We sell inspection and security equipment through dealers, and their customers (site guards, fire services, utilities) want a battery multirotor drone that watches an area with a stabilised camera.
We are an electronics assembler with two fitters.

1. Volume is 100 a year. Factory cost must stay under €6,000 each, with no more than €5,000 of tooling for the whole product.
2. Flight time is 42 minutes with the camera, at an average of 370 W. It uses the pack we already stock: 22.2 V, 260 Wh, 188 × 74 × 58 mm, 1.3 kg.
3. It must also carry 2 kg in place of the camera. A shorter flight is accepted then.
4. Mass is at most 5 kg with battery and camera, so that one person can lift it out of a vehicle.
5. It travels ready to fly in a vehicle bay of 1,000 × 1,000 × 250 mm, with every propeller spread and free to turn for inspection.
6. If any one rotor stops, it must still hover with the camera and land.
7. The camera module is the one we buy now: body 42 × 38 mm, 75 mm long with its 32 mm lens barrel, 125 g. It must look 130° to either side, straight down and 20° up, and keep the horizon level while the aircraft banks 35°.
8. It must survive a touchdown at 1 m/s with the 2 kg load.
9. It flies in light rain.
10. Battery and payload are exchanged in the field by hand, without tools.
11. One control on the outside must cut power to the rotors even if the flight computer hangs.
12. It shows a red light to port and a green one to starboard.

## Design

**What 370 W allows**

260 Wh at 370 W lasts 42 minutes, so power sets the mass. Four 400 mm discs cover 0.50 m². I assume 56% efficiency from battery to air. Hover power is then W^1.5 / √(2 × 1.225 × 0.50) / 0.56, and 370 W carries about 3.85 kg. That is the budget. I expect the airframe chosen below to bring the aircraft to about 4.4 kg, so I work the loads at that mass.

- **Flight:** with 2 kg in place of the 0.47 kg gimbal, the weight is (4.4 − 0.47 + 2) × 9.81 = 58 N.
- **Touchdown at 1 m/s:** the front legs carry about 65% of that mass, 3.9 kg. At an estimated 22 N/mm a leg, each front foot sees about 230 N.

**Eight rotors in a one-metre bay**

Sizes are the largest that fit, with 20 mm between tips.

| Layout | Largest propeller | Result |
|---|---|---|
| Four single rotors | 490 mm | Most efficient, but one stopped rotor loses the aircraft |
| Six in a ring | about 328 mm | With one stopped, the opposite one must idle and heading cannot be held |
| Eight in a ring | about 279 mm | Survives a stop, but needs eight arms for about the same disc area, 0.49 m² |
| Four coaxial pairs | about 430 mm beside a 126 mm hull | Survives a stop on four arms; chosen, with 400 mm upper propellers |

The pairs stand 510 mm apart across and 460 mm along, so the swept outline is 910 × 860 mm. The lower propellers are 374 mm. Their tips pass 68 mm from the centre line, outside the hull's side at 63 mm. At 400 mm they would reach 55 mm, run under the hull and strike it when they flap.

The camera hangs under the nose and the battery under the belly, behind the centre, to balance it. A camera below the battery bay would add the bay's 62 mm to the 211 mm height and miss the 250 mm limit.

**A frame without moulds**

Carbon laminate shells would be lighter, but they need moulds for each shape and lay-up hours that two fitters do not have. Injection moulds would also exceed €5,000. I choose sintered nylon, 1.2 mm thick over most of the frame, around bought carbon.

A flat ladder joins the pods. At full power a pod lifts with 25 + 15 = 40 N, 192 mm outside the hull: 7.7 N·m. Two 8 × 2 mm carbon strips, 24 mm apart at the hull, run from pod to pod through each end beam. Each takes 7,700 / 24 = 320 N, or 20 MPa. Nylon of equal stiffness would need about 1,130 mm² for each strip and add 2 kg over the four, which breaks the 5 kg limit. Two 22 mm carbon tubes along the hull resist twist.

**Pieces and processes**

| Pieces | Material | Process and what it asks |
|---|---|---|
| Hull halves, frame corners, centre beams, nose panel, battery bay and door, legs, ties, button post, gimbal arms, camera housing | PA12 | Sintered; hollows need openings for the powder, and main loads lie along the layers |
| Top cover | ASA | Formed over one plug, then routed; sloping facets and rounded ridges |
| Motor plates, payload plate, damper carrier, camera back, hub caps | Aluminium 6061-T6 | Laser-cut, then motor plates countersunk and payload plate reamed; flat |
| Propeller hubs | Aluminium 6061-T6 | Milled; pilot and pivots in one set-up |
| Spacers, studs, trunnion; pivot bushes | Aluminium 6061-T6; brass | Turned |
| Avionics deck | Phenolic laminate | Routed |
| Light lenses | Acrylic | Laser-cut, bent hot |
| Battery pad | Foam | Laser-cut |
| Circuit boards | FR4 | Etched, assembled, varnished |

The 546 mm hull is longer than common powder beds, so it is built in two halves and bonded.

**Torque at each axis**

| Axis | Needed | Motor, rated / peak |
|---|---|---|
| Rotor | 0.14 N·m in hover, 0.22 at the front with 2 kg (estimates) | 0.30 / 0.45 N·m |
| Pan | 0.39 kg at 50 mm: 0.020 N·m | 0.035 / 0.05 N·m |
| Roll | 0.30 kg at 40 mm, 2 mm off balance: 0.016 N·m | 0.035 / 0.05 N·m |
| Tilt | 0.20 kg at 30 mm, 2 mm off balance: 0.008 N·m | 0.02 / 0.03 N·m |

The gimbal figures assume 120°/s reached in 0.1 s, with radii estimated from the layout. In a 35° bank, each millimetre of off-balance adds 0.0022 N·m to pan, so its balance has yet to be calculated. A 380 rpm/V motor gives 0.025 N·m an ampere, so its peak takes 18 A from a 35 A controller. All drives are direct.

A 9.6 g blade with its centre of mass near 90 mm pulls about 400 N at 6,500 rpm. A cap ties the two pivots together, so each M3 pivot screw is held at both ends.

**Bought parts, cables and the stop**

Motors, controllers, blades, carbon, autopilot, radio, plugs and gimbal motors are bought. Two controllers sit in each pod, taped to the aluminium motor plates that cool them. Their leads run inside the end beams with 40 mm of slack, so a plate lifts off before it is unplugged. The gimbal's leads pass through hollow motor shafts.

Eight motors draw up to 8 × 17 = 136 A, and the whole aircraft about 140 A. The pack's 150 A fuse leaves under a tenth, so its derating in heat must be worked out before release, or the controllers' current limited. A latching button holds on the transistors that feed the rotors. Releasing it cuts them without the autopilot. On the hump it would lie between the turning discs, so it sits on a hollow post behind the tail, level with the discs' rear edge and 120 mm clear of them. It is pressed along the post, which hardly bends that way.

**Assembly and service**

1. Bond the hull halves over the tubes, then the side frames onto the upper strips, on a flat jig that sets the four pods in one plane, and last the lower strips into their grooves.
2. Fit motor plates, battery bay and landing gear.
3. Fit the boards from above and the button post from behind, then gimbal, nose panel and cover.
4. Fit the propellers last; each comes off whole with two screws.

The battery slides in from the tail behind a door with a spring latch. The payload plate goes over four studs, slides 7 mm and locks with a plunger.

**Check against the brief**

| Need | Verdict |
|---|---|
| 100 a year, €6,000, €5,000 tooling | Not costed; sintered nylon, bought carbon and a single forming plug serve it, but quotes are needed, also for the bonding jig |
| 42 minutes at 370 W | Missed: about 460 W and 34 minutes with the camera at 4.4 kg |
| Stocked pack | Size met: 74 × 58 mm in a 75 × 60 mm bay; the socket and grips drawn on it must be compared with a real pack |
| 2 kg payload | Met on thrust: 160 N against 58 N, and over twice the need at the front pods; about 22 minutes |
| 5 kg | Expected 4.4 kg; to be weighed |
| Vehicle bay | Met: 910 × 860 × 211 mm |
| One rotor stopped | Thrust suffices: at least 15 N left in the pod against 10.8 N needed; motor heat and control to be tested |
| Camera module | Met: its 42 × 38 mm body sits in a housing 59 × 54 mm inside |
| Camera angles | Partly missed: the axes turn 150° each way, 90° down, 55° up and 45° in roll, but from about 120° to either side a front leg stands in the middle of a level view; from about 32° to 122° to either side, a view 20° up in level flight looks through a front propeller, with its pod in the middle at 77°; in a 35° bank toward the viewed side, 30° of tilt would end 5° below the horizon and 55° reaches 20° above it, but there the frame's edge hides the upper half of the picture and a front propeller turns across the rest |
| 1 m/s touchdown | To be tested; 230 N a foot against an estimated linear range of 320 N; the payload's mount, which then holds 2 × 2 × 230 / 3.9 = 236 N, must be calculated first |
| Light rain | To be tested; the cover's edge and the button are sealed; the cover's screws, the nose panel, the motors, the gimbal bearings and the battery bay are not; the screws need sealing washers, and the panel and battery plug seals |
| Exchange without tools | Met for the payload, by its hand-pulled plunger; for the battery, the force that parts its plug is to be measured |
| Rotor cut-off | Met by the button's separate circuit; with the rotors turning it is reached from behind, only 120 mm clear of their discs; a risk assessment must show whether the post has to be longer; the radio's stop line is safer, as it needs no hand near them |
| Lights | Met: one lens in each pod, red to port and green to starboard |

The missed flight time is the price of a frame without moulds. Two weak spots remain besides the missed targets. The frame's first modes are estimated at 29 and 77 Hz, on either side of the rotors' 56 to 69 Hz in hover; the upper margin is thin, the front rotors turn √(0.22 / 0.14) times as fast in hover with 2 kg, at 70 to 86 Hz, right across that mode, and full throttle passes through it, so a tap test comes first. The lower tips also run close to the hull and about 18 mm under the frame's side strips, and their flapping in hard turns must be calculated, then checked in flight.

The model that follows doesn't have these points yet, and all four hold up its release:

1. Stiffen the frame until its upper mode clears the front rotors' hover speed with 2 kg; the tap test shows by how much. This adds mass.
2. Set the front legs further back on their skids, out of the view at 130°, and rework the touchdown.
3. Add the sealing washers and seals named under light rain.
4. Ask the buyer: are 34 minutes, less what the stiffening costs, enough, or may tooling pass €5,000 for bought-in laminate shells, if these save at least 4.4 − 3.85 = 0.55 kg plus whatever the stiffening adds? And is a view through a turning propeller enough when the camera looks 20° up to the side, with half the picture hidden as well in a 35° bank?

design.py (build123d, millimetres) builds the pieces and their assembly, and ends with product, the parts list, where each made piece names the folder of its shop programs. Its other words: bodies: what moves as one, the first standing still; joins: how the copies of a body hold; joints: a tree, each at 0 in the pose drawn; stops: copies that meet at the end of a range; cables: drawn only; order: each copy with the way it comes from, and how far; show: about six seconds of the product at work; carries: the load of its use; yearly: how many are made in a year; spec: the ratings, loads, sizes and flows of such a product; drives: what moves each axis; tools: tool points with their payload; balances: it walks, flies, swims or balances. Part 1 of 4:

FILE: design.py
"""Surveillance drone: eight rotors in coaxial pairs on a ladder frame, and a three-axis camera under the nose."""

import math
from functools import cache

from build123d import *


# Layout. The nose points to -y. Heights on the airframe count from the deck, the flat top of the ladder.
POD_X, POD_Y = 255, 230
DECK_Z = 170
SKIN, WALL = 1.2, 1.6
BOND = 0.2  # epoxy line
SHEET = 2.5  # the aluminium plates
INSERT_D, INSERT_L, INSERT_HOLE = 4, 5, 7  # M3 heat-set insert
BOSS_D = 9
BOSS_H = INSERT_HOLE + 1.5
PILOT_D, PILOT_L, SMALL_BOSS_D = 1.8, 7, 6  # for 2.2 thread-forming screws
CLEAR_M2, CLEAR_M25, CLEAR_M3, CLEAR_M5, BOARD_HOLE_D = 2.4, 2.9, 3.4, 5.3, 3.5
LOOSE_M3, COVER_HOLE_D = 3.8, 4  # between two sintered pieces, and across the hull's seam
HEAD_ROOM_M2, HEAD_ROOM_TAPPING, HEAD_ROOM_M25 = 4.4, 4.8, 5.2  # counterbores
EDGE_BREAK, LEAD_IN = 0.3, 0.8
PUSH_GAP, SLIDE_GAP = 0.2, 0.3  # on each side of what goes into a sintered piece
FLANGE_T = 2  # of bought units

# Ladder
BEAM_W, BEAM_H, TIP_H, TIP_RISE = 22, 28, 17, 3
BEAM_Y = 212
BEAM_STATIONS = [(99, 201, 227, 0, BEAM_H), (245, 212, 245, TIP_RISE, TIP_H)]  # x, inner y, outer y, top, depth
RAIL_STATIONS = [(BEAM_W / 2, 223, 241, 0, BEAM_H), (220, 235, 269, TIP_RISE, TIP_H)]  # y, inner x, outer x, top, depth
STRIP_W = 11
GUSSET_X, GUSSET_Y = 25, 38
CROTCH_CENTRE, CROTCH_R, CROTCH_Z = (227.2, 203.8), 7, (-15, 2.4)  # the web between beam and rail, at the pod
KNUCKLE_L, KNUCKLE_WALL = 50, 2.8  # the walls of beam and rail thicken toward the pod
TONGUE_W, TONGUE_Z, TONGUE_L, TONGUE_WALL = 19, (-24.5, -6), 14, 1.5  # on the hull, for each beam's root
RAIL_PLUG_X, RAIL_PLUG_TOP, RAIL_PLUG_W, RAIL_PLUG_H, RAIL_PLUG_L = 232.5, -3, 13, 22, 16
RAIL_ROOM = [(BEAM_W / 2 + RAIL_PLUG_L, 224, 243, 0, BEAM_H - 1), RAIL_STATIONS[1]]
STRIP_SCREW_Y, STRIP_SCREW_Z, STRIP_BOSS_D = 160, -6.5, 7.5

# Carbon. Two strips run from pod to pod through each end beam, and two tubes along the hull keep the ladder from twisting.
# The frame's first modes are about 29 and 77 Hz, either side of the rotors' 56 to 69 in hover; full thrust lifts a pod 0.9.
SPAR_W, SPAR_T, SPAR_L, SPAR_Y, SPAR_BEND_R = 8, 2, 450, 217, 600
SPAR_ROOF, SPAR_SEAT, STRAPS_X, STRAP_W = -1.5, 1, (120, 170, 220), 6  # the upper strip's channel, and straps across it
LONGERON_D, LONGERON_WALL, LONGERON_L, LONGERON_X, LONGERON_Z = 22, 1, 414, 50, -19.5
SADDLE_D, SADDLE_Y, SADDLE_TOP, BED = 25, 195, -5, (44, 54, -75, 125)  # where the tubes are bonded

# Pods. A pod's own x points outward along the diagonal.
POD_D, POD_H, POD_WALL, POD_Z = 60, 24, 2, -8
SHELL_H = POD_H - 0.3  # the plates bear on the bonded spacers, never on nylon
PLATE_D, PLATE_CENTRE_D, SINK_D = 58, 10, 6.72  # the countersink takes an ISO 10642 M3 head
SPACER_D, SPACER_R, SPACER_ANGLES = 5, 25.5, (50, 180, -50)
SPACER_THREAD, SPACER_DRILL, SPACER_DRILL_D, SLEEVE_W = 7, 9, 2.05, 8
PHASE_R, PHASE_SLOT, PHASE_BUSH = 17.5, (12.5, 6), (0.9, 0.5, 1)  # the bush's wall, flange overhang and flange height
POD_DRAIN, POD_DRAIN_ANGLE = (4, 1.2), 115  # notches in the lower rim
LENS_T, LENS_H, LENS_ARC, LENS_CORNER = 3, 19, 152, 3
LENS_SCREW_ANGLE, LENS_SCREW_Z, LENS_HOLE_D = 68, -3.5, 2.9
LIGHT_X, LIGHT_W, LIGHT_H, LIGHT_GRIP, PCB_T = 19.5, 28, 23.4, 1.2, 1.6
LIGHT_WINDOW, GUIDE_WALL = (24, 14), 2
ESC_L, ESC_W, ESC_H, ESC_X, ESC_PAD_X, PHASE_PITCH = 28, 19, 5, -6, 10, 3
ESC_BOARD_TOP, ESC_MOUTH_X, ESC_SIGNAL_Y, XT30_SIZE, SIGNAL_SOCKET = 3.6, -7, 7.4, (12, 10.2, 5.2), (4, 4, 4)

# Rotor motor, 4006 class: four M3 on a 25 circle, a 4 pilot with two M3 12 apart
MOTOR_D, MOTOR_H, MOTOR_PCD, SHAFT_D, HUB_SCREW_PITCH = 45, 21, 25, 4, 12
MOTOR_SLOTS, MOTOR_POLES, BELL_SPOKES = 18, 24, 5
STATOR_Z, STATOR_H, STATOR_BORE, YOKE_R, STATOR_R, TOOTH_W, SHOE = 10, 6, 12, 10, 18.7, 2.4, (0.8, 4.8)
MAGNET, MAGNET_RING, BELL_WALL, BELL_ROOF, BELL_BOSS_R, SPOKE_W = (1.6, 4.2), 1, 0.9, 18.3, 9.5, 2.4
BASE_R, BASE_T, MOTOR_THREAD, BELL_THREAD, PILOT_H = 21, 3, 6.5, 4.7, 3.5
LEAD_ANGLE, LEAD_NOTCH, LEAD_OUT = 45, (13.5, 10.4), (15.5, 19.5, 6.8)  # the notch in the base, and where the leads leave the winding
MOTOR_BEARING_D, MOTOR_BEARING_W, MOTOR_BEARING_Z = 9, 4, (2, 11.5)  # 684

# Propeller; its blades are bought in balanced pairs. The lower ones are an inch smaller, so that their tips flap beside the hull and not under it.
PROP_R, LOWER_PROP_R, PROP_PITCH = 200, 187, 140
SHOULDER_R = 45  # both sizes have the same root, out to the widest chord
PIVOT_R, HUB_D, EYE_D, HUB_T = 18, 20, 14, 4
CAP_T, CAP_WAIST, CAP_NOTCH_D = 1.5, 11, 7
ROOT_T, BUSH_D, BUSH_BORE, PIVOT_PLAY, WAVE_WASHER = 4, 5, 3.1, 0.2, (10, 5.3, 0.6)
BUSH_L = ROOT_T + WAVE_WASHER[2]
TRAILING_EDGE = 0.3
CAMBER, CHORD_STATIONS = 0.045, [0, 0.02, 0.1, 0.3, 0.55, 0.8, 1]  # shares of the chord from its nose
BLADE_ROWS = [  # radius, leading edge, trailing edge, thickness, share of the full twist, rise
    (19, 6, -6, 3.6, 0, 0), (22, 6, -6, 3.6, 0, 0), (25, 6.5, -6.5, 3.6, 0, 0), (29, 9, -8, 3.6, 0.2, 0.1),
    (35, 13, -13, 3.6, 0.6, 0.5), (SHOULDER_R, 13.5, -19, 3.4, 0.95, 0.5),
    (62, 13, -18.5, 3, 1.1, 0.3), (87, 12, -16, 2.6, 1.1, 0), (115, 10, -13, 2.2, 1.1, 0), (145, 8.5, -10, 1.8, 1.1, -0.3),
    (172, 7, -8, 1.5, 1.1, -0.5), (190, 6.5, -7, 1.2, 1.1, -0.3), (196, 6, -6.5, 1.1, 1.1, 0.7), (PROP_R, 5, -6, 1, 1.1, 2.5)]

# Fuselage
HULL_X, HULL_BOTTOM, HULL_CHAMFER, RIM_Z = 63, -33, 3, 3
LEDGE_Z, LEDGE_W, LEDGE_T, COVER_GAP = 1.5, 4.5, 3, 0.5
SEAL_W, SEAL_H, GROOVE_W, GROOVE_DEPTH, GUTTER_DRAIN = 2.5, 3, 3, 2.1, 8  # foam in the ledge, and a gap in the rim at the tail
NOSE_Y, TAIL_Y = -262, 284
HULL_PLAN = [(35, NOSE_Y), (HULL_X, -223), (HULL_X, 223), (37.5, TAIL_Y)]
RIM_PLAN = [(35, -256), (62.5, -220), (62.5, 221), (37, 283.5)]
COVER_PLAN = [(34.5, -253), (60.5, -218), (60.5, 219), (35.5, 281.5)]
FLOOR_Z = HULL_BOTTOM + SKIN
CROSS_W, CROSS_TOP = 22, -6  # the box member across the middle
LAP_W, LAP_L = 70, 12  # the hull is longer than the printer's bed, and is bonded behind the middle member
WIRE_WAY = (209, 220, -23, -6.5)  # from the open hull straight out into each end beam
DUCT_Z, DUCT_SIZE = -18, (32, 12)
LEAD_WAY = (32, 14)  # the power board comes out with its leads and their lugs on it
VENTS_Y, VENT_SIZE = range(174, 206, 8), (44, 3)  # the fan's inlet
COVER_T, RIDGE_R = 1.4, 2
COVER_SCREW_X, COVER_SCREW_Y = 52, 209
RIDGE_FRONT, RIDGE_REAR = (24, -92, 33), (32.5, 276, 23)
HUMP_X, HUMP_FRONT_Y, HUMP_WAIST_Y, HUMP_TAIL = 57, -185, 135, (33.5, 278.5)
BONNET_TOP, BONNET_TIP_Y, BONNET_SIDE_Y = (33, -150, 16), -249, -170
PANEL_W, PANEL_H, PANEL_T, PANEL_Z = 67, 27, 2, -15
PANEL_SCREW_X, PANEL_SCREW_Z, PANEL_TAPER, PANEL_KNEE_Z = 33, -7, 3, -19
EAR_W, EAR_T, NOTCH_W = 11, 5, 6.4
NOSE_OPENING, NOSE_OPENING_R, NOSE_WALL = (-23, 23, -26.5, -5), 3, 2
BUTTON_W, BUTTON_L, BUTTON_H, BUTTON_R = 11, 22, 8, 2

# Inside the fuselage
POWER_W, POWER_L, POWER_T, POWER_Y, POWER_Z = 74, 104, 2, -70, -26
POWER_HOLES = (64, 58)
XT30_X, XT30_PITCH, OUTPUT_Y = 32.5, 5, (-18, -6, 6, 18)  # upright XT30 sockets along each edge of the power board
LIGHT_SOCKETS = (22, 47)  # near each corner of the power board
AUTOPILOT_SOCKET, BUTTON_SOCKET, RADIO_SOCKET, PAYLOAD_SOCKET = (-11.5, 47), (0.5, 47), (11.5, 47), (0, -47)
BATTERY_LEAD_X, BATTERY_LEAD_Y, BATTERY_LEAD_HOLE = 7, -60, 4.4
DECK_W, DECK_FRONT, DECK_REAR, DECK_T = 62, -17, 137, 2
DECK_HOLES = [(x, y) for y in (0, 131) for x in (-26, 26)]
DECK_SLOT, DECK_SLOT_Y, DECK_WINDOW = (30, 6), 46.5, (36, 28)
AUTOPILOT_SIZE, AUTOPILOT_Y, GEL_SIZE, GEL_PITCH = (39, 54, 16), 10, (10, 10, 4), (26, 40)
SIGNAL_PORT_X, SIGNAL_PORT_Z = 15, 4
AUTOPILOT_PORTS = [*[(end, side * SIGNAL_PORT_X, SIGNAL_PORT_Z, 6) for end in (-1, 1) for side in (-1, 1)],  # end, x, z, width
                   (-1, -3, 4, 6), (-1, -11.5, 10, 9), (1, -8, 6, 6), (1, 0, 4, 7)]
RECEIVER_D, RECEIVER_H, RECEIVER_Y = 46, 14, 76
POST_H = POD_Y + PROP_R - TAIL_Y - BUTTON_H  # behind the tail; the button ends level with the discs' rear edge
POST_Z, POST_FOOT, POST_HOLES, POST_ROOT_W, POST_WAY, BUTTON_COLLAR, TAIL_WALL = -15, (64, 27, 4), (50, 19), 24, (18, 8), 5, 2.5
RADIO_SIZE, RADIO_Y, RADIO_Z, RADIO_HOLES = (56, 44, 13), 250, -15, (64, 30)
FINS, FIN_T, FIN_H = 16, 1, 6
RADIO_PORTS_X, RADIO_PORTS_Y, RADIO_PORT_W, RADIO_PORT_Z = (-8, 4, 11.5), -12, 6, 8  # data, video and supply on top; antennas and fan round the sides
FAN_SIZE, FAN_BORE, FAN_HUB_D, FAN_HOLES, FAN_BLADES, PEG = (40, 40, 10), 38, 20, (32, 32), 7, (3, 4)
GRILLE_PITCH, GRILLE_SLOT, GRILLE_SLOTS = 5, 3.5, 7
ANTENNA_SIZE, ANTENNA_ALONG, ANTENNA_Z = (44, 12, 1), 34, -8.5
FOOT_BOSS_H, PORT_DEPTH, PORT_H = 8.5, 3, 4

# Spring plunger, on the battery door and on the payload plate
LATCH_PIN_D, LATCH_STROKE, LATCH_SHANK_D, LATCH_COLLAR, LATCH_KNOB = 4, 4, 8, (10, 3), (13, 13)
LATCH_KNURL_D = LATCH_SHANK_D + 0.04  # tight in the payload plate's reamed hole
LATCH_HOLE_D, LATCH_HOLE_L = LATCH_PIN_D + 2 * PUSH_GAP, LATCH_STROKE + 1

# Battery bay
BATTERY_SIZE, BATTERY_GRIP, GRIP_DEPTH = (74, 188, 58), (118, 142, 15, 39), 2.5  # the grips draw the pack out by 32; its plug parts at 19.5
PAD_SIZE, PAD_T, PAD_FITTED = (44, 30), 5, 3.3
BAY_W, BAY_H = 75, 60
BAY_FRONT, BAY_STOP, STOP_T, BAY_CHIN = -76, -40, 8.5, 12
BAY_REAR, BAY_FLOOR = BAY_STOP + BATTERY_SIZE[1] + PAD_FITTED, HULL_BOTTOM - BAY_H
FLARE, FLARE_ANGLE, MOUTH_WALL, MOUTH_L = 3, 30, 2, 7
BAY_LUG_X, BAY_LUGS_Y, LUG_DROP, LUG_T = 44, (-70, 72, 120), 6, 5
RIB_T, RIB_DEPTH, KEEL_RIB = 3, 9, (2, 2)  # ring frames take the legs' thrust round the pack, and ribs on the hull hold their tops apart
SIDE_WINDOW, FLOOR_WINDOW_W, FLOOR_WINDOWS_Y, WINDOW_R = (76, 134, -83, -49), 52, [(-15, 15), (25, 49), (62, 138)], 6
STOP_WINDOWS = [(-34, -23, -88, -38), (23, 34, -88, -38), (-20, 20, -90, -81)]
BAY_MID = HULL_BOTTOM - BAY_H / 2
HINGE_R, HINGE_Z, HINGE_PIN, HINGE_W, HEEL, DOOR_SWING = 3.8, -100, (3, 60), 47, (9, 3), 120
HINGE_Y, DOOR_LATCH_Y = BAY_REAR + HINGE_R, BAY_REAR + 10
DOOR_RIB_T, DOOR_RIB_DEPTH = 2, 8
PLUG_SIZE, PLUG_Z, PLUG_HOLES, PLUG_BACK, PLUG_REACH, PIN_D, PIN_L = (26, 14), -70, 36, 8, 10, 6, 36
PLUG_FLOAT, PLUG_HOLE_D = 0.5, 3  # the plug is lined up on the bench, with a dummy pack
TERMINAL, TERMINAL_COLLAR, TERMINAL_THREAD, BARRIER, DRIVER_HOLES_D = (9, 10), (10, 2), 8, (2, 6), (6, 10.5)
LUG_PALM, LUG_BARREL = (10, 2), (7.4, 8, 20)  # width and thickness; diameter, start and end

# Landing gear; its heights count from the floor. A leg and its buffer give 22 N/mm up to 320 N: a sink of 1.9 m/s, or 1.4 with 2 kg.
SKID_X, SKID_Z, SKID_END = 146, 19, 157
SLEEVE_D, SLEEVE_L, SLEEVE_LIP, TUBE_D, TUBE_WALL = 20, 86, 2, 15, 1
LEG_SLOPE, ARCH_HEEL_Z = 40, 31  # the arch is solid below its heel
LEG_PAD_X, LEG_PAD_T, LEG_PAD_Y, LEG_PAD_Z = 50, 4, (10, 64), (80, 115)
ARCH_ROWS = [  # a point on the inner edge, one on the outer edge, the leg's slope there in degrees, its thickness and its wall
    ((SKID_X, 74, SKID_Z + 2), (SKID_X - 1, 153, SKID_Z - 2), 58, 7, SKIN), ((138, 81, 38), (132, 144, 27), 53, 7, SKIN),
    ((123, 80, 59), (117, 130, 47), 44, 7, SKIN), ((103, 59, 76), (99, 113, 64), 33, 7, SKIN), ((81, 31, 87), (79, 93, 76), 22, 7, 1.5),
    ((62, 18, 91), (62, 74, 84), 12, 8.5, 2.5), ((LEG_PAD_X + 2, 13, 91), (LEG_PAD_X + 2, 62, 87), 0, 13, 4.5)]
TIE_Z, TIE_T = 22, 5
TIE_END, TIE_LAP, TIE_SEAT, TIE_LEDGE_T, TIE_FLANGE = 133, 16, 19, 3, 2
TIE_SCREWS = [(127, 73), (124, 82)]
TIE_OUTER, TIE_INNER = [(SKID_X, 96), (100, 81), (55, 62), (0, 52)], [(SKID_X, 74), (100, 51), (55, 32), (0, 24)]
LEG_SCREWS_Y, LEG_SCREW_Z, SHELF_T = (20, 54), 108, (2, 3)  # the bay has a shelf behind the pad's foot, and one that stops its top
FOOT_Y, FOOT_D, FOOT_TIP_D, FOOT_H, FOOT_SEAT = 135, 16, 13.4, 10, (17, 5)  # rubber buffers

# Gimbal; its sizes count from the point where roll and tilt cross
GIMBAL_Y, GIMBAL_Z, PAN_OFFSET = -195, 67, 24
PAN_Y = GIMBAL_Y + PAN_OFFSET
CAMERA_W, CAMERA_H, CAMERA_FRONT, CAMERA_BACK, CAMERA_BEVEL, CAMERA_WALL = 63, 58, -17, 23, 6, 2
HOOD_D, HOOD_TIP_D, HOOD_L = 45, 41, 10
BARREL_D, LENS_FRONT_D, LENS_FRONT_Y, GLASS_D = 32, 29, -52, 18
BLOCK_SIZE, BLOCK_HOLES, BACK_HOLES, BLOCK_SOCKET = (42, 38), (32, 28), (53, 34), (12, 8)
CHEEK_X, CHEEK_OUT, CHEEK_D, YOKE_H = 32.5, 49, 46, 28
CHEEK_WALL, CHEEK_BEVEL, CHEEK_POCKET_Y, DRAIN, DRAIN_D = 2, 3, 20, (37, 4), 2.5
BAR_Y, BAR_T, BAR_SCREW_Z, BAR_POCKET_X, DUCT, WIRE_HOLE_D = 38, 10, 9, (12, 23.5), 6.5, 12
DUCT_SLIT = 2.5  # the leads are laid into the roll bar from the front
PAN_GRIP, ROLL_GRIP, BAR_GRIP, TILT_GRIP, CHEEK_GRIP = 4, 3, 5, 3, 4  # walls under the screw heads
BIG_MOTOR, SMALL_MOTOR = (35, 15, 19, 2.5), (28, 12, 16, 2)  # diameter, height, bolt circle, thread
STATOR_THREAD, ROTOR_THREAD, BLOCK_THREAD = 5.5, 4.8, 5  # depths of tapped holes
HOLLOW_D, GROMMET_D = 7, 9  # bore of the gimbal motors, and the bush above it
CABLE_TIE = (8, 4.4, 2.5)  # too large for that bore, so a pull on the leads ends at the pan motor
ARM_W, ARM_Y, ARM_T, ARM_UNDER, ARM_TOP = 36, BAR_Y + BAR_T + BIG_MOTOR[1], 14, 51, 62  # the camera's corner rolls by 5 under it
ARM_WALL, ARM_BEVELS, ARM_NECK = 2, (13, 20), 15
ARM_KNEE_Z, ARM_COVER_HOLES = 35, [(0, -14), (-13, 30), (13, 30)]
CONTROLLER_SIZE, CONTROLLER_Z = (24, 24, 4), 4
TRUNNION_D, TRUNNION_BORE, TRUNNION_FLANGE, TRUNNION_DISC = 10, 7, (12.5, 1.5), (24, 2)
KEY_WAY_D = 21  # under the trunnion's disc, for the key that drives the tilt motor's screws
BEARING_D, BEARING_W, BEARING_RING_D = 19, 5, 12.9  # 6800
JOURNAL_D, END_FLOAT = 9.98, 0.5  # the tilt motor locates the camera, and the journal floats in its bearing
BEARING_OFFSET = TRUNNION_FLANGE[1] + END_FLOAT
TRUNNION_L = TRUNNION_DISC[1] + BEARING_OFFSET + BEARING_W
BEARING_SEAT_D, BEARING_SHOULDER_D = BEARING_D + 2 * BOND, 17  # the epoxy sets with the yoke closed, in line with the motor
DAMPER_PITCH, DAMPER_H, DAMPER_D, DAMPER_NECK = 48, 12, 14, 7

# Payload mount; its sizes count from the pan axis
STUD_D, STUD_HEAD, SLIDE = 6, (10, 1.5), 7
STUD_NECK, STUD_BORE, STUD_PLAY, KEYHOLE_D = SHEET + 0.2, 3.2, 0.6, 10.8
STUDS = [(side * x, y) for x, y in ((37.5, -24), (28, 40)) for side in (-1, 1)]  # the pairs differ, so the plate goes on one way only
MOUNT_PLAN = [(9, -67), (13, -36), (46, -32), (46, -8), (31, 2), (31, 30), (37, 36), (37, 56), (19, 56), (15, 36)]
MOUNT_HOLE_D, LOCK_Y = 42, -58
WELL, WELL_TOP, LOOP_ROOM, LOOP_TOP = (-34, 34, -40.5, 35), -14, (-8, 8, -12, 35), -8.5  # closed off from the hull's inside
CONNECTOR_SIZE, CONNECTOR_Y, CONNECTOR_HOLES, CONNECTOR_THREAD = (22, 9, 10.5), 30, 15, 4.5
CONNECTOR_NOSE, CONNECTOR_Z = (17.6, 5, 6), 6  # width, height and length; above the plate
SOCKET_SIZE, SOCKET_HOLES = (22, 10, 9), 30
SOCKET_Y = PAN_Y + WELL[3] + SKIN + SLIDE_GAP + SOCKET_SIZE[1] / 2

UP = (Align.CENTER, Align.CENTER, Align.MIN)
DOWN = (Align.CENTER, Align.CENTER, Align.MAX)
CUT, CLEAR_THROUGH = Mode.SUBTRACT, 100
SIDES = (-1, 1)


def across_x(x):
    """Sketch plane at x: its own x is y, its own y is z."""
    return Plane.YZ.offset(x)


def across_y(y):
    """Sketch plane at y: its own x is x, its own y is z, and it faces the nose."""
    return Plane.XZ.offset(-y)


def span(a0, a1, b0, b1):
    """Corners of the rectangle from a0 to a1 and from b0 to b1."""
    return [(a0, b0), (a1, b0), (a1, b1), (a0, b1)]


def centred(width, height, middle=0):
    return span(-width / 2, width / 2, middle - height / 2, middle + height / 2)


def both_sides(half):
    """A whole outline from its +x half."""
    return [*half, *[(-x, y) for x, y in reversed(half)]]


def outline(plane, corners, inset=0.0, radius=0.0):
    """A sketch of straight sides, drawn in by inset, with its corners rounded."""
    area = sum(a[0] * b[1] - a[1] * b[0] for a, b in zip(corners, [*corners[1:], corners[0]]))
    with BuildSketch(plane) as sketch:
        Polygon(*(corners if area > 0 else corners[::-1]), align=None)
        if inset:
            offset(amount=-inset, kind=Kind.INTERSECTION)
        if radius:
            fillet(sketch.vertices(), radius)
    return sketch.sketch


def discs(plane, centres, diameter):
    """A sketch of equal circles."""
    with BuildSketch(plane) as sketch:
        with Locations(*centres):
            Circle(diameter / 2)
    return sketch.sketch


def slots(plane, centres, size, angle=0):
    """A sketch of equal round-ended slots."""
    with BuildSketch(plane) as sketch:
        with Locations(*centres):
            SlotOverall(*size, rotation=angle)
    return sketch.sketch


def polar(radius, angle):
    return radius * math.cos(math.radians(angle)), radius * math.sin(math.radians(angle))


def grid(x_pitch, y_pitch, y=0):
    return [(sx * x_pitch / 2, y + sy * y_pitch / 2) for sy in SIDES for sx in SIDES]


def bolt_circle(diameter, start=45):
    return [polar(diameter / 2, start + 90 * k) for k in range(4)]


def level(z):
    return Plane.XY.offset(z)


X, Y, Z = (1, 0, 0), (0, 1, 0), (0, 0, 1)
PORT, STARBOARD, NOSEWARD, TAILWARD, DOWNWARD = X, (-1, 0, 0), (0, -1, 0), Y, (0, 0, -1)


# ---------------------------------------------------------------- ladder

def root_plan(y_strip, y_beam, y_outer, inset):
    """The strip along the hull, and the gusset that sweeps from it into the near face of a beam."""
    way = 1 if y_beam > y_strip else -1
    x_strip, x_end, x_hull = HULL_X + STRIP_W - inset, HULL_X + STRIP_W + GUSSET_X, HULL_X - bool(inset)
    centre_y, y_start = y_beam - way * GUSSET_Y, y_strip - way * bool(inset)
    with BuildSketch() as plan:
        Polygon(*[(x_hull, y_start), (x_end, y_start), (x_end, y_outer[1]), (x_hull, y_outer[0])][::way], align=None)
        with Locations((x_end, centre_y)):
            Ellipse(GUSSET_X + inset, GUSSET_Y + inset, mode=CUT)
        if way * (centre_y - y_start) > 0:
            Polygon(*span(x_strip, x_end, y_start, centre_y)[::way], align=None, mode=CUT)
    return plan.sketch


def girder(plane_at, stations, walls=(0, 0)):
    """A beam or rail, which widens, flattens and rises a little toward its pod; with a wall at each station, its hollow."""
    with BuildPart() as part:
        loft([outline(plane_at(at), span(a, b, top - depth, top), wall) for (at, a, b, top, depth), wall in zip(stations, walls)], ruled=True)
    return part.part


def girder_room(plane_at, stations):
    root, tip = stations
    share = KNUCKLE_L / (tip[0] - root[0])
    return girder(plane_at, [root, [b + share * (a - b) for a, b in zip(root, tip)], tip], (SKIN, SKIN, KNUCKLE_WALL))


def tongue_section(x, y, inset=0.0):
    return outline(across_x(x), span(y - TONGUE_W / 2, y + TONGUE_W / 2, *TONGUE_Z), inset)


def spar_section(y, low, high, grow=0.0):
    """A strip's width about y, and so much more on each side, between two heights."""
    return span(y - SPAR_W / 2 - grow, y + SPAR_W / 2 + grow, low, high)


def sprung_band(low, high, reach=0.0):
    """Seen from the nose, between two heights above the end beams' underside: level, then rising to each pod."""
    (knee, *_), (tip, _, _, top, depth) = BEAM_STATIONS
    end = SPAR_L / 2 + reach
    rise = (BEAM_H + top - depth) * (end - knee) / (tip - knee)
    with BuildSketch(across_y(SPAR_Y)) as band:
        with BuildLine():
            edges = [FilletPolyline(*[(x, z + lift - BEAM_H) for x, z in ((-end, rise), (-knee, 0), (knee, 0), (end, rise))], radius=SPAR_BEND_R) for lift in (low, high)]
            for at in (0, 1):
                Line(edges[0] @ at, edges[1] @ at)
        make_face()
    return band.sketch


SPAR_FLOOR, GROOVE_TOP = SPAR_ROOF - SPAR_T - 2 * BOND, SPAR_T + BOND - BEAM_H


def make_upper_spar():
    with BuildPart() as spar:
        extrude(outline(across_x(0), spar_section(SPAR_Y, SPAR_FLOOR + BOND, SPAR_ROOF - BOND)), SPAR_L / 2, both=True)
        chamfer([edge for face in spar.faces().filter_by(Axis.X) for edge in face.edges()], EDGE_BREAK)
    return spar.part


def make_lower_spar():
    """A straight strip, sprung into its groove and clamped there while the epoxy sets."""
    with BuildPart() as spar:
        extrude(sprung_band(0, SPAR_T), SPAR_W / 2, both=True)
    return spar.part


def tube(diameter, wall, length):
    with BuildPart() as part:
        Cylinder(diameter / 2, length)
        chamfer(part.edges().filter_by(GeomType.CIRCLE), EDGE_BREAK)
        Cylinder(diameter / 2 - wall, length, mode=CUT)
    return part.part


def rail_plug(y, inset=0.0):
    return outline(across_y(y), span(RAIL_PLUG_X - RAIL_PLUG_W / 2, RAIL_PLUG_X + RAIL_PLUG_W / 2, RAIL_PLUG_TOP - RAIL_PLUG_H, RAIL_PLUG_TOP), inset)


LENS_SCREWS = [Rot(0, 0, side * LENS_SCREW_ANGLE) * Pos(POD_D / 2 + LENS_T, 0, LENS_SCREW_Z) * Rot(0, 90, 0) for side in SIDES]
SPACERS = [polar(SPACER_R, angle) for angle in SPACER_ANGLES]


def pod_fittings():
    """What stands inside a pod: spacer sleeves, guides for the light board, bosses for the lens screws."""
    with BuildPart() as part:
        for angle in SPACER_ANGLES:
            extrude(slots(Plane.XY, [polar(SPACER_R + SLEEVE_W / 2, angle)], (2 * SLEEVE_W, SLEEVE_W), angle), SHELL_H / 2, both=True)
        for side in SIDES:
            extrude(outline(Plane.XY, span(LIGHT_X - GUIDE_WALL, POD_D / 2, side * (LIGHT_W / 2 - LIGHT_GRIP), side * (LIGHT_W / 2 + 3 * GUIDE_WALL))), SHELL_H / 2, both=True)
        Cylinder(POD_D / 2 - POD_WALL / 2, POD_H, mode=Mode.INTERSECT)
        with Locations(*[place * Pos(0, 0, -LENS_T - POD_WALL / 2) for place in LENS_SCREWS]):
            Cylinder(SMALL_BOSS_D / 2, PILOT_L, align=DOWN)
    return part.part


def pod_openings():
    with BuildPart() as part:
        extrude(discs(Plane.XY, SPACERS, SPACER_D + 2 * PUSH_GAP), POD_H, both=True)
        with Locations((LIGHT_X + PCB_T / 2 + SLIDE_GAP, 0, 0)):
            Box(PCB_T + 2 * SLIDE_GAP, LIGHT_W + 2 * SLIDE_GAP, 2 * POD_H)
        extrude(outline(across_x(LIGHT_X + PCB_T + GUIDE_WALL), centred(*LIGHT_WINDOW), radius=2), POD_D / 2 - LIGHT_X)
        with Locations(*LENS_SCREWS):
            Cylinder(PILOT_D / 2, LENS_T + POD_WALL + PILOT_L, align=DOWN)
        with Locations(*[Rot(0, 0, side * POD_DRAIN_ANGLE) * Pos(POD_D / 2, 0, -SHELL_H / 2) for side in SIDES]):
            Box(4 * POD_WALL, *POD_DRAIN, align=UP)
    return part.part


@cache
def make_frame_corner():
    """Rear port or front starboard quarter of the ladder: end beam, pod, half a rail and the strip along the hull."""
    pod = Pos(POD_X, POD_Y, POD_Z) * Rot(0, 0, 45)
    seam, near, far = BEAM_W / 2 + GUSSET_Y, BEAM_Y - BEAM_W / 2, BEAM_Y + BEAM_W / 2
    seat, channel = BOND + SPAR_SEAT, SPAR_L / 2 + 2 * BOND - HULL_X
    # the hollow of strip and beam, less the seats of the spars and the block that takes the hull's tongue
    with BuildPart() as room:
        extrude(Pos(0, 0, -SKIN) * root_plan(seam, near + SKIN, (far - SKIN, BEAM_STATIONS[0][2] - SKIN), SKIN), 2 * SKIN - BEAM_H)
        add(girder_room(across_x, BEAM_STATIONS))
        extrude(outline(across_x(0), spar_section(SPAR_Y, SPAR_FLOOR, TIP_RISE, seat)), POD_X, mode=CUT)
        extrude(sprung_band(-SKIN, SPAR_T + seat, POD_D / 2), SPAR_W / 2 + seat, both=True, mode=CUT)
        for x in STRAPS_X:
            extrude(outline(across_x(x), spar_section(SPAR_Y, SPAR_FLOOR - SPAR_SEAT, SPAR_FLOOR, seat)), STRAP_W / 2, both=True, mode=CUT)
        extrude(outline(across_x(0), span(near, POD_Y, -BEAM_H, 0)), HULL_X + TONGUE_L, mode=CUT)
    with BuildPart() as corner:
        extrude(root_plan(seam, near, (far, BEAM_STATIONS[0][2]), 0), -BEAM_H)
        add(girder(across_x, BEAM_STATIONS))
        # the rail is hollow up to the pod's wall
        add(girder(across_y, RAIL_STATIONS))
        add(girder_room(across_y, RAIL_ROOM), mode=CUT)
        extrude(rail_plug(BEAM_W / 2, -BOND), RAIL_PLUG_L + 1, dir=Y, mode=CUT)
        with Locations(pod):
            Cylinder(POD_D / 2, SHELL_H)
        with BuildSketch(level(CROTCH_Z[0])):
            with Locations(CROTCH_CENTRE):
                Rectangle(2 * CROTCH_R, 2 * CROTCH_R, align=Align.MIN)
                Circle(CROTCH_R, mode=CUT)
        extrude(amount=CROTCH_Z[1] - CROTCH_Z[0])
        add(room.part, mode=CUT)
        with Locations(pod):
            Cylinder(POD_D / 2 - POD_WALL, 2 * POD_H, mode=CUT)
        add(pod * pod_fittings())
        add(pod * pod_openings(), mode=CUT)
        # the tongue's socket, the upper spar's channel and the lower one's groove
        extrude(tongue_section(HULL_X, BEAM_Y, -BOND), TONGUE_L, mode=CUT)
        extrude(outline(across_x(HULL_X), spar_section(SPAR_Y, SPAR_FLOOR, SPAR_ROOF, BOND)), channel, mode=CUT)
        extrude(sprung_band(-2 * SPAR_T, SPAR_T + BOND, 2 * BOND), SPAR_W / 2 + BOND, both=True, mode=CUT)
        # the boss of the screw that draws the frame home
        screw = [(STRIP_SCREW_Y, STRIP_SCREW_Z)]
        extrude(discs(across_x(HULL_X), screw, STRIP_BOSS_D), STRIP_W - SKIN / 2)
        extrude(discs(across_x(HULL_X), screw, LOOSE_M3), STRIP_W, mode=CUT)
    return corner.part


def make_mirrored_frame_corner():
    """Front port or rear starboard quarter."""
    with BuildPart() as corner:
        add(mirror(make_frame_corner(), about=Plane.XZ, mode=Mode.PRIVATE))
    return corner.part


def make_centre_beam():
    """Middle rung of one side, with a plug for each half rail."""
    half, root_x, end_x = BEAM_W / 2, BEAM_STATIONS[0][0], RAIL_STATIONS[0][2]
    section = span(-half, half, -BEAM_H, 0)
    with BuildPart() as beam:
        for side in SIDES:
            extrude(root_plan(side * (half + GUSSET_Y), side * half, (0, 0), 0), BEAM_H, dir=DOWNWARD)
        extrude(outline(across_x(root_x), section), end_x - root_x)
        for side in SIDES:
            room = root_plan(side * (half + GUSSET_Y), side * (half - SKIN), (0, 0), SKIN)
            extrude(Pos(0, 0, -SKIN) * room, BEAM_H - 2 * SKIN, dir=DOWNWARD, mode=CUT)
        extrude(outline(across_x(root_x), section, SKIN), end_x - root_x - SKIN, mode=CUT)
        extrude(outline(across_x(HULL_X), section), TONGUE_L)
        extrude(tongue_section(HULL_X, 0, -BOND), TONGUE_L, mode=CUT)
        for side in SIDES:
            extrude(rail_plug(side * half), RAIL_PLUG_L, dir=(0, side, 0))
            chamfer(beam.faces().filter_by(Axis.Y).filter_by(lambda f: f.center().X > root_x).sort_by(Axis.Y)[0 if side < 0 else -1].edges(), LEAD_IN)
        extrude(rail_plug(0, WALL), half + RAIL_PLUG_L, both=True, mode=CUT)
    return beam.part


# ---------------------------------------------------------------- fuselage

COVER_SCREWS = grid(2 * COVER_SCREW_X, 2 * COVER_SCREW_Y)
BAY_LUGS = [(side * BAY_LUG_X, y) for y in BAY_LUGS_Y for side in SIDES]
STUD_POINTS = [(x, PAN_Y + y) for x, y in STUDS]
LATCH_POINTS = [(0, PAN_Y + LOCK_Y), (0, DOOR_LATCH_Y)]
RADIO_SCREWS, SOCKET_SCREWS = grid(*RADIO_HOLES, RADIO_Y), both_sides([(SOCKET_HOLES / 2, SOCKET_Y)])
LONGERONS = both_sides([(LONGERON_X, LONGERON_Z)])
PANEL_SCREWS = [(side * PANEL_SCREW_X, PANEL_SCREW_Z) for side in SIDES]
STRIP_SCREWS = [(side * STRIP_SCREW_Y, STRIP_SCREW_Z) for side in SIDES]
TAIL_SCREWS = grid(*POST_HOLES, POST_Z)
PANEL_OUTLINE = both_sides([(PANEL_W / 2 - PANEL_TAPER, PANEL_Z - PANEL_H / 2), (PANEL_W / 2, PANEL_KNEE_Z), (PANEL_W / 2, PANEL_Z + PANEL_H / 2)])
EARS = [span(x - math.copysign(EAR_W / 2, x), x + math.copysign(EAR_W, x), z - EAR_W / 2, z + EAR_W / 2) for x, z in PANEL_SCREWS]


def saddle(y, side, top):
    """The block round a longeron, seen along it: round toward the middle of the hull."""
    with BuildSketch(across_y(y)) as sketch:
        with Locations((side * LONGERON_X, LONGERON_Z)):
            Circle(SADDLE_D / 2)
        add(outline(Plane.XY, span(side * (LONGERON_X - SADDLE_D / 4), side * HULL_X, HULL_BOTTOM, top)))
    return sketch.sketch


def well(grow=0.0):
    """The room for the gimbal's dampers and for the loop of its leads; grown, its walls and roof."""
    with BuildPart() as part:
        for plan, top in ((WELL, WELL_TOP), (LOOP_ROOM, LOOP_TOP)):
            extrude(Pos(0, PAN_Y) * outline(level(HULL_BOTTOM), span(*plan), -grow, WINDOW_R / 2 + grow), top + grow - HULL_BOTTOM)
    return part.part


def seal_plan(z, width):
    """A band round the middle of the cover's ledge."""
    middle = COVER_GAP + GROOVE_W / 2
    with BuildSketch(level(z)) as band:
        add(outline(Plane.XY, both_sides(COVER_PLAN), middle - width / 2))
        add(outline(Plane.XY, both_sides(COVER_PLAN), middle + width / 2), mode=CUT)
    return band.sketch


def hull_room():
    """The hollow of the fuselage, less the members and bosses that stand in it."""
    plan, seat, inner = both_sides(HULL_PLAN), BOND + SKIN, LONGERON_X - SADDLE_D / 2
    web = SPAR_Y + SPAR_W / 2 + seat
    with BuildPart() as room:
        extrude(outline(level(FLOOR_Z), plan, SKIN), LEDGE_Z - LEDGE_T - FLOOR_Z)
        chamfer(room.faces().sort_by(Axis.Z)[0].edges(), HULL_CHAMFER - 0.5)
        extrude(outline(level(LEDGE_Z - LEDGE_T), both_sides(COVER_PLAN), LEDGE_W), LEDGE_T)
        # the middle member is a box; an end member is a web between the seats of its two spars
        middle = span(-CROSS_W / 2, CROSS_W / 2, HULL_BOTTOM, CROSS_TOP)
        extrude(outline(across_x(0), middle), HULL_X, both=True, mode=CUT)
        extrude(outline(across_x(0), middle, SKIN), inner, both=True)
        for end in SIDES:
            for section in (spar_section(end * SPAR_Y, SADDLE_TOP, SPAR_ROOF + SPAR_SEAT, seat), spar_section(end * SPAR_Y, HULL_BOTTOM, GROOVE_TOP + SKIN, seat),
                            span(end * (web - WALL), end * web, HULL_BOTTOM, SADDLE_TOP)):
                extrude(outline(across_x(0), section), HULL_X, both=True, mode=CUT)
            for side in SIDES:
                extrude(saddle(end * SADDLE_Y, side, SADDLE_TOP), web - SADDLE_Y, dir=(0, end, 0), mode=CUT)
        add(well(SKIN), mode=CUT)
        extrude(outline(across_x(0), span(NOSE_Y, NOSE_Y + PANEL_T + NOSE_WALL, HULL_BOTTOM, 0)), HULL_X, both=True, mode=CUT)
        # the tail is thicker, and has bosses for the button post
        extrude(outline(across_x(0), span(TAIL_Y - TAIL_WALL, TAIL_Y, HULL_BOTTOM, 0)), HULL_X, both=True, mode=CUT)
        extrude(discs(across_y(TAIL_Y), TAIL_SCREWS, BOSS_D), BOSS_H, mode=CUT)
        for ear in EARS:
            extrude(outline(across_y(NOSE_Y), ear, -WALL), -EAR_T - BOSS_H, mode=CUT)
        for side in SIDES:
            extrude(discs(across_x(side * HULL_X), STRIP_SCREWS, BOSS_D), -side * BOSS_H, mode=CUT)
            extrude(outline(level(HULL_BOTTOM), span(side * BED[0], side * BED[1], *BED[2:])), LONGERON_Z - HULL_BOTTOM, mode=CUT)
        extrude(slots(level(SADDLE_TOP), grid(2 * COVER_SCREW_X + BOSS_D, 2 * COVER_SCREW_Y), (2 * BOSS_D, BOSS_D)), LEDGE_Z - SADDLE_TOP, mode=CUT)
        for centres, diameter, top in (
                (grid(*POWER_HOLES, POWER_Y), BOSS_D - 1, POWER_Z), (DECK_HOLES, BOSS_D - 1, CROSS_TOP), (BAY_LUGS, BOSS_D, FLOOR_Z + LUG_T),
                (STUD_POINTS, BOSS_D, HULL_BOTTOM + BOSS_H), (LATCH_POINTS, BOSS_D, FLOOR_Z + LATCH_HOLE_L), (RADIO_SCREWS, SMALL_BOSS_D, RADIO_Z),
                (SOCKET_SCREWS, SMALL_BOSS_D, HULL_BOTTOM + FOOT_BOSS_H), (grid(*FAN_HOLES, RADIO_Y), PEG[0], FLOOR_Z + PEG[1])):
            extrude(discs(level(HULL_BOTTOM), centres, diameter), top - HULL_BOTTOM, mode=CUT)
    return room.part


def tongue(y):
    """Goes into the root of a port beam."""
    with BuildPart() as part:
        extrude(tongue_section(HULL_X, y), TONGUE_L)
        chamfer(part.faces().sort_by(Axis.X)[-1].edges(), 2 * EDGE_BREAK)
        extrude(tongue_section(HULL_X, y, TONGUE_WALL), TONGUE_L, mode=CUT)
    return part.part


@cache
def hull():
    """The whole lower fuselage: an open tray, which holds the spars and longerons together and has a tongue for each beam."""
    plan, keel = both_sides(HULL_PLAN), BAY_W / 2 - PUSH_GAP
    with BuildPart() as tray:
        extrude(outline(Plane.XY, plan), HULL_BOTTOM)
        chamfer(tray.faces().sort_by(Axis.Z)[0].edges(), HULL_CHAMFER)
        loft([outline(Plane.XY, plan), outline(level(RIM_Z), both_sides(RIM_PLAN))], ruled=True)
        extrude(outline(level(LEDGE_Z), both_sides(COVER_PLAN), -COVER_GAP), RIM_Z, mode=CUT)
        extrude(outline(level(LEDGE_Z), centred(GUTTER_DRAIN, GUTTER_DRAIN, TAIL_Y)), RIM_Z, mode=CUT)
        add(hull_room(), mode=CUT)
        extrude(seal_plan(LEDGE_Z, GROOVE_W), -GROOVE_DEPTH, mode=CUT)
        # under the floor: bosses for the bay, and ribs between its walls
        extrude(discs(level(HULL_BOTTOM), BAY_LUGS, BOSS_D), -LUG_DROP)
        for side in SIDES:
            extrude(outline(level(HULL_BOTTOM), span(side * keel, side * (keel - KEEL_RIB[0]), BAY_STOP + 1, LEG_PAD_Y[1])), -KEEL_RIB[1])
        # seats of the carbon, and the wire ways
        extrude(discs(across_y(0), LONGERONS, LONGERON_D + 2 * BOND), LONGERON_L / 2 + BOND, both=True, mode=CUT)
        for end in SIDES:
            for section in (spar_section(end * SPAR_Y, SPAR_FLOOR, SPAR_ROOF, BOND), spar_section(end * SPAR_Y, HULL_BOTTOM, GROOVE_TOP, BOND)):
                extrude(outline(across_x(0), section), HULL_X, both=True, mode=CUT)
            for side in SIDES:
                way = span(end * WIRE_WAY[0], end * WIRE_WAY[1], *WIRE_WAY[2:])
                extrude(outline(across_x(side * HULL_X), way, radius=1), -side * (HULL_X - LONGERON_X + SADDLE_D / 2), mode=CUT)
        for y in (-BEAM_Y, 0, BEAM_Y):
            add([tongue(y), Rot(0, 0, 180) * tongue(y)])
        extrude(slots(across_y(0), [(0, DUCT_Z)], DUCT_SIZE), CROSS_W / 2, both=True, mode=CUT)
        extrude(slots(level(HULL_BOTTOM), [(0, BATTERY_LEAD_Y)], LEAD_WAY), SKIN, mode=CUT)
        # the gimbal's well with a window for its plug, and the fan's inlet and outlet
        add(well(), mode=CUT)
        window = centred(*CONNECTOR_NOSE[:2], HULL_BOTTOM + CONNECTOR_Z)
        extrude(outline(across_y(PAN_Y + WELL[3]), window, -LEAD_IN), -SKIN, mode=CUT)
        extrude(slots(level(HULL_BOTTOM), [(0, y) for y in VENTS_Y], VENT_SIZE), SKIN, mode=CUT)
        for y in [(k - GRILLE_SLOTS // 2) * GRILLE_PITCH for k in range(GRILLE_SLOTS)]:
            extrude(slots(level(HULL_BOTTOM), [(0, RADIO_Y + y)], (math.sqrt(FAN_BORE ** 2 - 4 * y ** 2), GRILLE_SLOT)), SKIN, mode=CUT)
        # seat of the nose panel
        extrude(outline(across_y(NOSE_Y), PANEL_OUTLINE, -SLIDE_GAP), -PANEL_T, mode=CUT)
        for ear in EARS:
            extrude(outline(across_y(NOSE_Y), ear, -SLIDE_GAP), -EAR_T, mode=CUT)
        extrude(outline(across_y(NOSE_Y), span(*NOSE_OPENING), radius=NOSE_OPENING_R), -PANEL_T - NOSE_WALL, mode=CUT)
        # holes for inserts, screws and the plungers' pins
        extrude(discs(across_y(NOSE_Y + EAR_T), PANEL_SCREWS, INSERT_D), -INSERT_HOLE, mode=CUT)
        extrude(discs(across_y(TAIL_Y), TAIL_SCREWS, INSERT_D), INSERT_HOLE, mode=CUT)
        extrude(slots(across_y(TAIL_Y), [(0, POST_Z)], POST_WAY), TAIL_WALL, mode=CUT)
        for side in SIDES:
            extrude(discs(across_x(side * HULL_X), STRIP_SCREWS, INSERT_D), -side * INSERT_HOLE, mode=CUT)
        for centres, mouth, diameter, depth in (
                (COVER_SCREWS, LEDGE_Z, INSERT_D, -INSERT_HOLE), (DECK_HOLES, CROSS_TOP, INSERT_D, -INSERT_HOLE),
                (grid(*POWER_HOLES, POWER_Y), POWER_Z, INSERT_D, HULL_BOTTOM - POWER_Z), (STUD_POINTS, HULL_BOTTOM, INSERT_D, INSERT_HOLE),
                (BAY_LUGS, HULL_BOTTOM - LUG_DROP, INSERT_D, INSERT_HOLE), (LATCH_POINTS, HULL_BOTTOM, LATCH_HOLE_D, LATCH_HOLE_L),
                (RADIO_SCREWS, RADIO_Z, PILOT_D, -PILOT_L), (SOCKET_SCREWS, HULL_BOTTOM + FOOT_BOSS_H, PILOT_D, -PILOT_L)):
            extrude(discs(level(mouth), centres, diameter), depth, mode=CUT)
    return tray.part


def make_front_hull():
    with BuildPart() as front:
        add(hull())
        split(bisect_by=across_y(CROSS_W / 2), keep=Keep.TOP)
        extrude(outline(across_y(CROSS_W / 2), span(-LAP_W / 2, LAP_W / 2, FLOOR_Z + BOND, FLOOR_Z + BOND + WALL)), -LAP_L)
    return front.part


def make_cover_seal():
    """Soft foam tape, squeezed by 30%."""
    with BuildPart() as seal:
        extrude(seal_plan(0, SEAL_W), SEAL_H)
    return seal.part


def make_rear_hull():
    with BuildPart() as rear:
        add(hull())
        split(bisect_by=across_y(CROSS_W / 2), keep=Keep.BOTTOM)
    return rear.part


def facet(a, b, c):
    """The plane through three points, facing upward."""
    normal = (Vector(b) - Vector(a)).cross(Vector(c) - Vector(a)).normalized()
    return Plane(origin=a, z_dir=normal if normal.Z > 0 else -normal)


def faceted(y_from, y_to, facets, skin):
    """A block cut down to one sheet under the facets, which are given for the +x side, with rounded ridges and a skin."""
    with BuildPart() as block:
        extrude(outline(level(LEDGE_Z - 2 * RIDGE_R), span(-2 * HULL_X, 2 * HULL_X, y_from, y_to)), CLEAR_THROUGH)
        for points in facets:
            for side in SIDES:
                split(bisect_by=facet(*[(side * x, y, z) for x, y, z in points]).offset(-COVER_T - RIDGE_R), keep=Keep.BOTTOM)
        offset(amount=RIDGE_R + skin, kind=Kind.ARC)
    return block.part


def cover_swell(skin=0.0):
    """The room under the cover's hump and bonnet; with a skin, their outside."""
    base = LEDGE_Z + COVER_T
    ridge = [RIDGE_FRONT, (0, *RIDGE_FRONT[1:])]
    flank = [(HUMP_X, HUMP_FRONT_Y, base), (HUMP_X, HUMP_WAIST_Y, base), RIDGE_FRONT]
    tip = (BONNET_TOP[0], BONNET_TIP_Y, base)
    hump = [[*ridge, RIDGE_REAR], [*ridge, (0, HUMP_FRONT_Y, base)], flank,
            [flank[1], (*HUMP_TAIL, base), RIDGE_REAR], [(*HUMP_TAIL, base), (0, HUMP_TAIL[1], base), RIDGE_REAR]]
    bonnet = [[BONNET_TOP, tip, (0, BONNET_TIP_Y, base)], [BONNET_TOP, tip, (HUMP_X, BONNET_SIDE_Y, base)], flank]
    with BuildPart() as swell:
        add(faceted(NOSE_Y, TAIL_Y, hump, skin))
        add(faceted(NOSE_Y, RIDGE_FRONT[1], bonnet, skin))
    return swell.part


def make_top_cover():
    with BuildPart() as cover:
        add(cover_swell(COVER_T))
        extrude(outline(level(LEDGE_Z), both_sides(HULL_PLAN)), COVER_T)
        extrude(outline(level(LEDGE_Z), both_sides(COVER_PLAN)), CLEAR_THROUGH, mode=Mode.INTERSECT)
        add(cover_swell(), mode=CUT)
        extrude(discs(level(LEDGE_Z), COVER_SCREWS, COVER_HOLE_D), CLEAR_THROUGH, mode=CUT)
    return cover.part

def make_nose_panel():
    """Closes the nose; its ears wrap round the corners, with a notch for each screw head."""
    face, notches = across_y(NOSE_Y), both_sides([(PANEL_SCREW_X + NOTCH_W / 2, PANEL_SCREW_Z)])
    with BuildPart() as panel:
        extrude(outline(face, PANEL_OUTLINE), -PANEL_T)
        extrude(outline(face, span(*NOSE_OPENING), SLIDE_GAP, NOSE_OPENING_R - SLIDE_GAP), -PANEL_T - WALL)
        for ear in EARS:
            extrude(outline(face, ear), -EAR_T)
        extrude(outline(Plane.XY, both_sides(HULL_PLAN)), HULL_BOTTOM, mode=Mode.INTERSECT)
        extrude(slots(face, notches, (2 * NOTCH_W, NOTCH_W)), PANEL_T - EAR_T, mode=CUT)
        extrude(discs(face, PANEL_SCREWS, LOOSE_M3), -EAR_T, mode=CUT)
    return panel.part


def make_avionics_deck():
    with BuildPart() as deck:
        extrude(outline(Plane.XY, span(-DECK_W / 2, DECK_W / 2, DECK_FRONT, DECK_REAR), radius=5), DECK_T)
        extrude(discs(Plane.XY, DECK_HOLES, CLEAR_M3), DECK_T, mode=CUT)
        extrude(slots(Plane.XY, [(0, DECK_SLOT_Y)], DECK_SLOT), DECK_T, mode=CUT)
        extrude(slots(Plane.XY, [(0, RECEIVER_Y)], DECK_WINDOW), DECK_T, mode=CUT)
    return deck.part


def make_button_post():
    """Holds the arming button behind the tail, clear of the rotors. Its own z points to the rear."""
    button, around = centred(BUTTON_W, BUTTON_L), 2 * (PUSH_GAP + WALL)
    tip, root = centred(BUTTON_W + around, BUTTON_L + around), centred(POST_ROOT_W, BUTTON_L + around)
    with BuildPart() as post:
        loft([outline(Plane.XY, root, radius=BUTTON_R + WALL), outline(level(POST_H), tip, radius=BUTTON_R + WALL)], ruled=True)
        extrude(outline(level(POST_H), tip, radius=BUTTON_R + WALL), BUTTON_COLLAR)
        extrude(outline(Plane.XY, centred(*POST_FOOT[:2]), radius=4), POST_FOOT[2])
        # hollow up to the shelf that the button sits on
        loft([outline(Plane.XY, root, WALL, BUTTON_R), outline(level(POST_H - WALL), tip, WALL, BUTTON_R)], ruled=True, mode=CUT)
        extrude(outline(Plane.XY, button, WALL), POST_H, mode=CUT)
        extrude(outline(level(POST_H), button, -PUSH_GAP, BUTTON_R), BUTTON_H, mode=CUT)
        extrude(discs(Plane.XY, grid(*POST_HOLES), LOOSE_M3), POST_FOOT[2], mode=CUT)
    return post.part


# ---------------------------------------------------------------- battery bay and landing gear

PLUG_SCREWS, TERMINALS = both_sides([(PLUG_HOLES / 2, PLUG_Z)]), both_sides([(BATTERY_LEAD_X, PLUG_Z)])
LEG_SCREWS = [(end * y, LEG_SCREW_Z - DECK_Z) for end in SIDES for y in LEG_SCREWS_Y]
MOUTH_X, MOUTH_Z = BAY_W / 2 + FLARE + MOUTH_WALL, BAY_FLOOR - FLARE - MOUTH_WALL
HINGE = [(HINGE_Y, HINGE_Z)]


def bay_section(y, grow=0.0):
    """The battery's room seen from the tail, and so much more at its sides and floor."""
    return outline(across_y(y), span(-BAY_W / 2 - grow, BAY_W / 2 + grow, BAY_FLOOR - grow, HULL_BOTTOM))


def make_battery_bay():
    """A trough under the belly. The battery slides in from the tail, and the leg sets bear on its ring frames."""
    inner, outer = BAY_W / 2, BAY_W / 2 + WALL
    pad_low, pad_high = (z - DECK_Z for z in LEG_PAD_Z)
    front, chin, wall = BAY_FRONT + WALL, BAY_CHIN - WALL / 2, BAY_STOP - STOP_T
    ring_frame = both_sides([(outer, BAY_FLOOR - RIB_DEPTH), (LEG_PAD_X, BAY_FLOOR), (LEG_PAD_X, HULL_BOTTOM)])
    with BuildPart() as bay:
        extrude(bay_section(BAY_FRONT, WALL), BAY_FRONT - BAY_REAR)
        chamfer(bay.faces().sort_by(Axis.Y)[0].edges().sort_by(Axis.Z)[0], BAY_CHIN)
        for y, _ in LEG_SCREWS:
            extrude(outline(across_y(y), ring_frame), RIB_T / 2, both=True)
        for low, thickness, out in ((pad_low, SHELF_T[0], LEG_PAD_X), (pad_high, SHELF_T[1], LEG_PAD_X + LEG_PAD_T)):
            extrude(outline(level(low), span(-out, out, -LEG_PAD_Y[1], LEG_PAD_Y[1])), thickness)
        extrude(discs(across_x(0), LEG_SCREWS, BOSS_D), LEG_PAD_X, both=True)
        for x, y in BAY_LUGS:
            extrude(slots(level(HULL_BOTTOM - LUG_DROP), [(x - math.copysign(BOSS_D / 2, x), y)], (2 * BOSS_D, BOSS_D)), -LUG_T)
        # the mouth's collar, and the knuckles of the door's hinge
        extrude(bay_section(BAY_REAR, FLARE + MOUTH_WALL), MOUTH_L)
        for side in SIDES:
            knuckle = slots(across_x(side * HINGE_PIN[1] / 2), [(HINGE_Y - MOUTH_L / 2, HINGE_Z)], (MOUTH_L + 2 * HINGE_R, 2 * HINGE_R))
            extrude(knuckle, -side * ((HINGE_PIN[1] - HINGE_W) / 2 - SLIDE_GAP))
        extrude(discs(across_x(0), HINGE, HINGE_PIN[0] + BOND), MOUTH_X, both=True, mode=CUT)
        # the battery's room with its flared mouth, and the room for its leads ahead of the end stop
        extrude(bay_section(BAY_STOP), BAY_STOP - BAY_REAR, mode=CUT)
        loft([bay_section(BAY_REAR - FLARE / math.tan(math.radians(FLARE_ANGLE))), bay_section(BAY_REAR, FLARE)], mode=CUT)
        leads = [(front, HULL_BOTTOM), (front, BAY_FLOOR + chin), (front + chin, BAY_FLOOR), (wall, BAY_FLOOR), (wall, HULL_BOTTOM)]
        extrude(outline(across_x(0), leads), inner, both=True, mode=CUT)
        # the plug drops into a slot; its screws' holes are blind, so that none can reach the battery
        slot = span(-PLUG_SIZE[0] / 2, PLUG_SIZE[0] / 2, PLUG_Z - PLUG_SIZE[1] / 2, HULL_BOTTOM)
        extrude(outline(across_y(BAY_STOP), slot, -PLUG_FLOAT), STOP_T, mode=CUT)
        extrude(discs(across_y(wall), PLUG_SCREWS, PILOT_D), -PILOT_L, mode=CUT)
        # holes for the driver, which let air in, and cooling windows
        for centres, diameter in zip((PLUG_SCREWS, TERMINALS), DRIVER_HOLES_D):
            extrude(discs(across_y(BAY_FRONT), centres, diameter), -WALL, mode=CUT)
        for window in STOP_WINDOWS:
            extrude(outline(across_y(BAY_STOP), span(*window), radius=WINDOW_R / 2), STOP_T, mode=CUT)
        extrude(outline(across_x(0), span(*SIDE_WINDOW), radius=WINDOW_R), outer, both=True, mode=CUT)
        for ends in FLOOR_WINDOWS_Y:
            extrude(outline(level(BAY_FLOOR), span(-FLOOR_WINDOW_W / 2, FLOOR_WINDOW_W / 2, *ends), radius=WINDOW_R), -WALL, mode=CUT)
        extrude(discs(level(HULL_BOTTOM - LUG_DROP), BAY_LUGS, LOOSE_M3), -LUG_T, mode=CUT)
        for side in SIDES:
            extrude(discs(across_x(side * LEG_PAD_X), LEG_SCREWS, INSERT_D), -side * INSERT_HOLE, mode=CUT)
    return bay.part
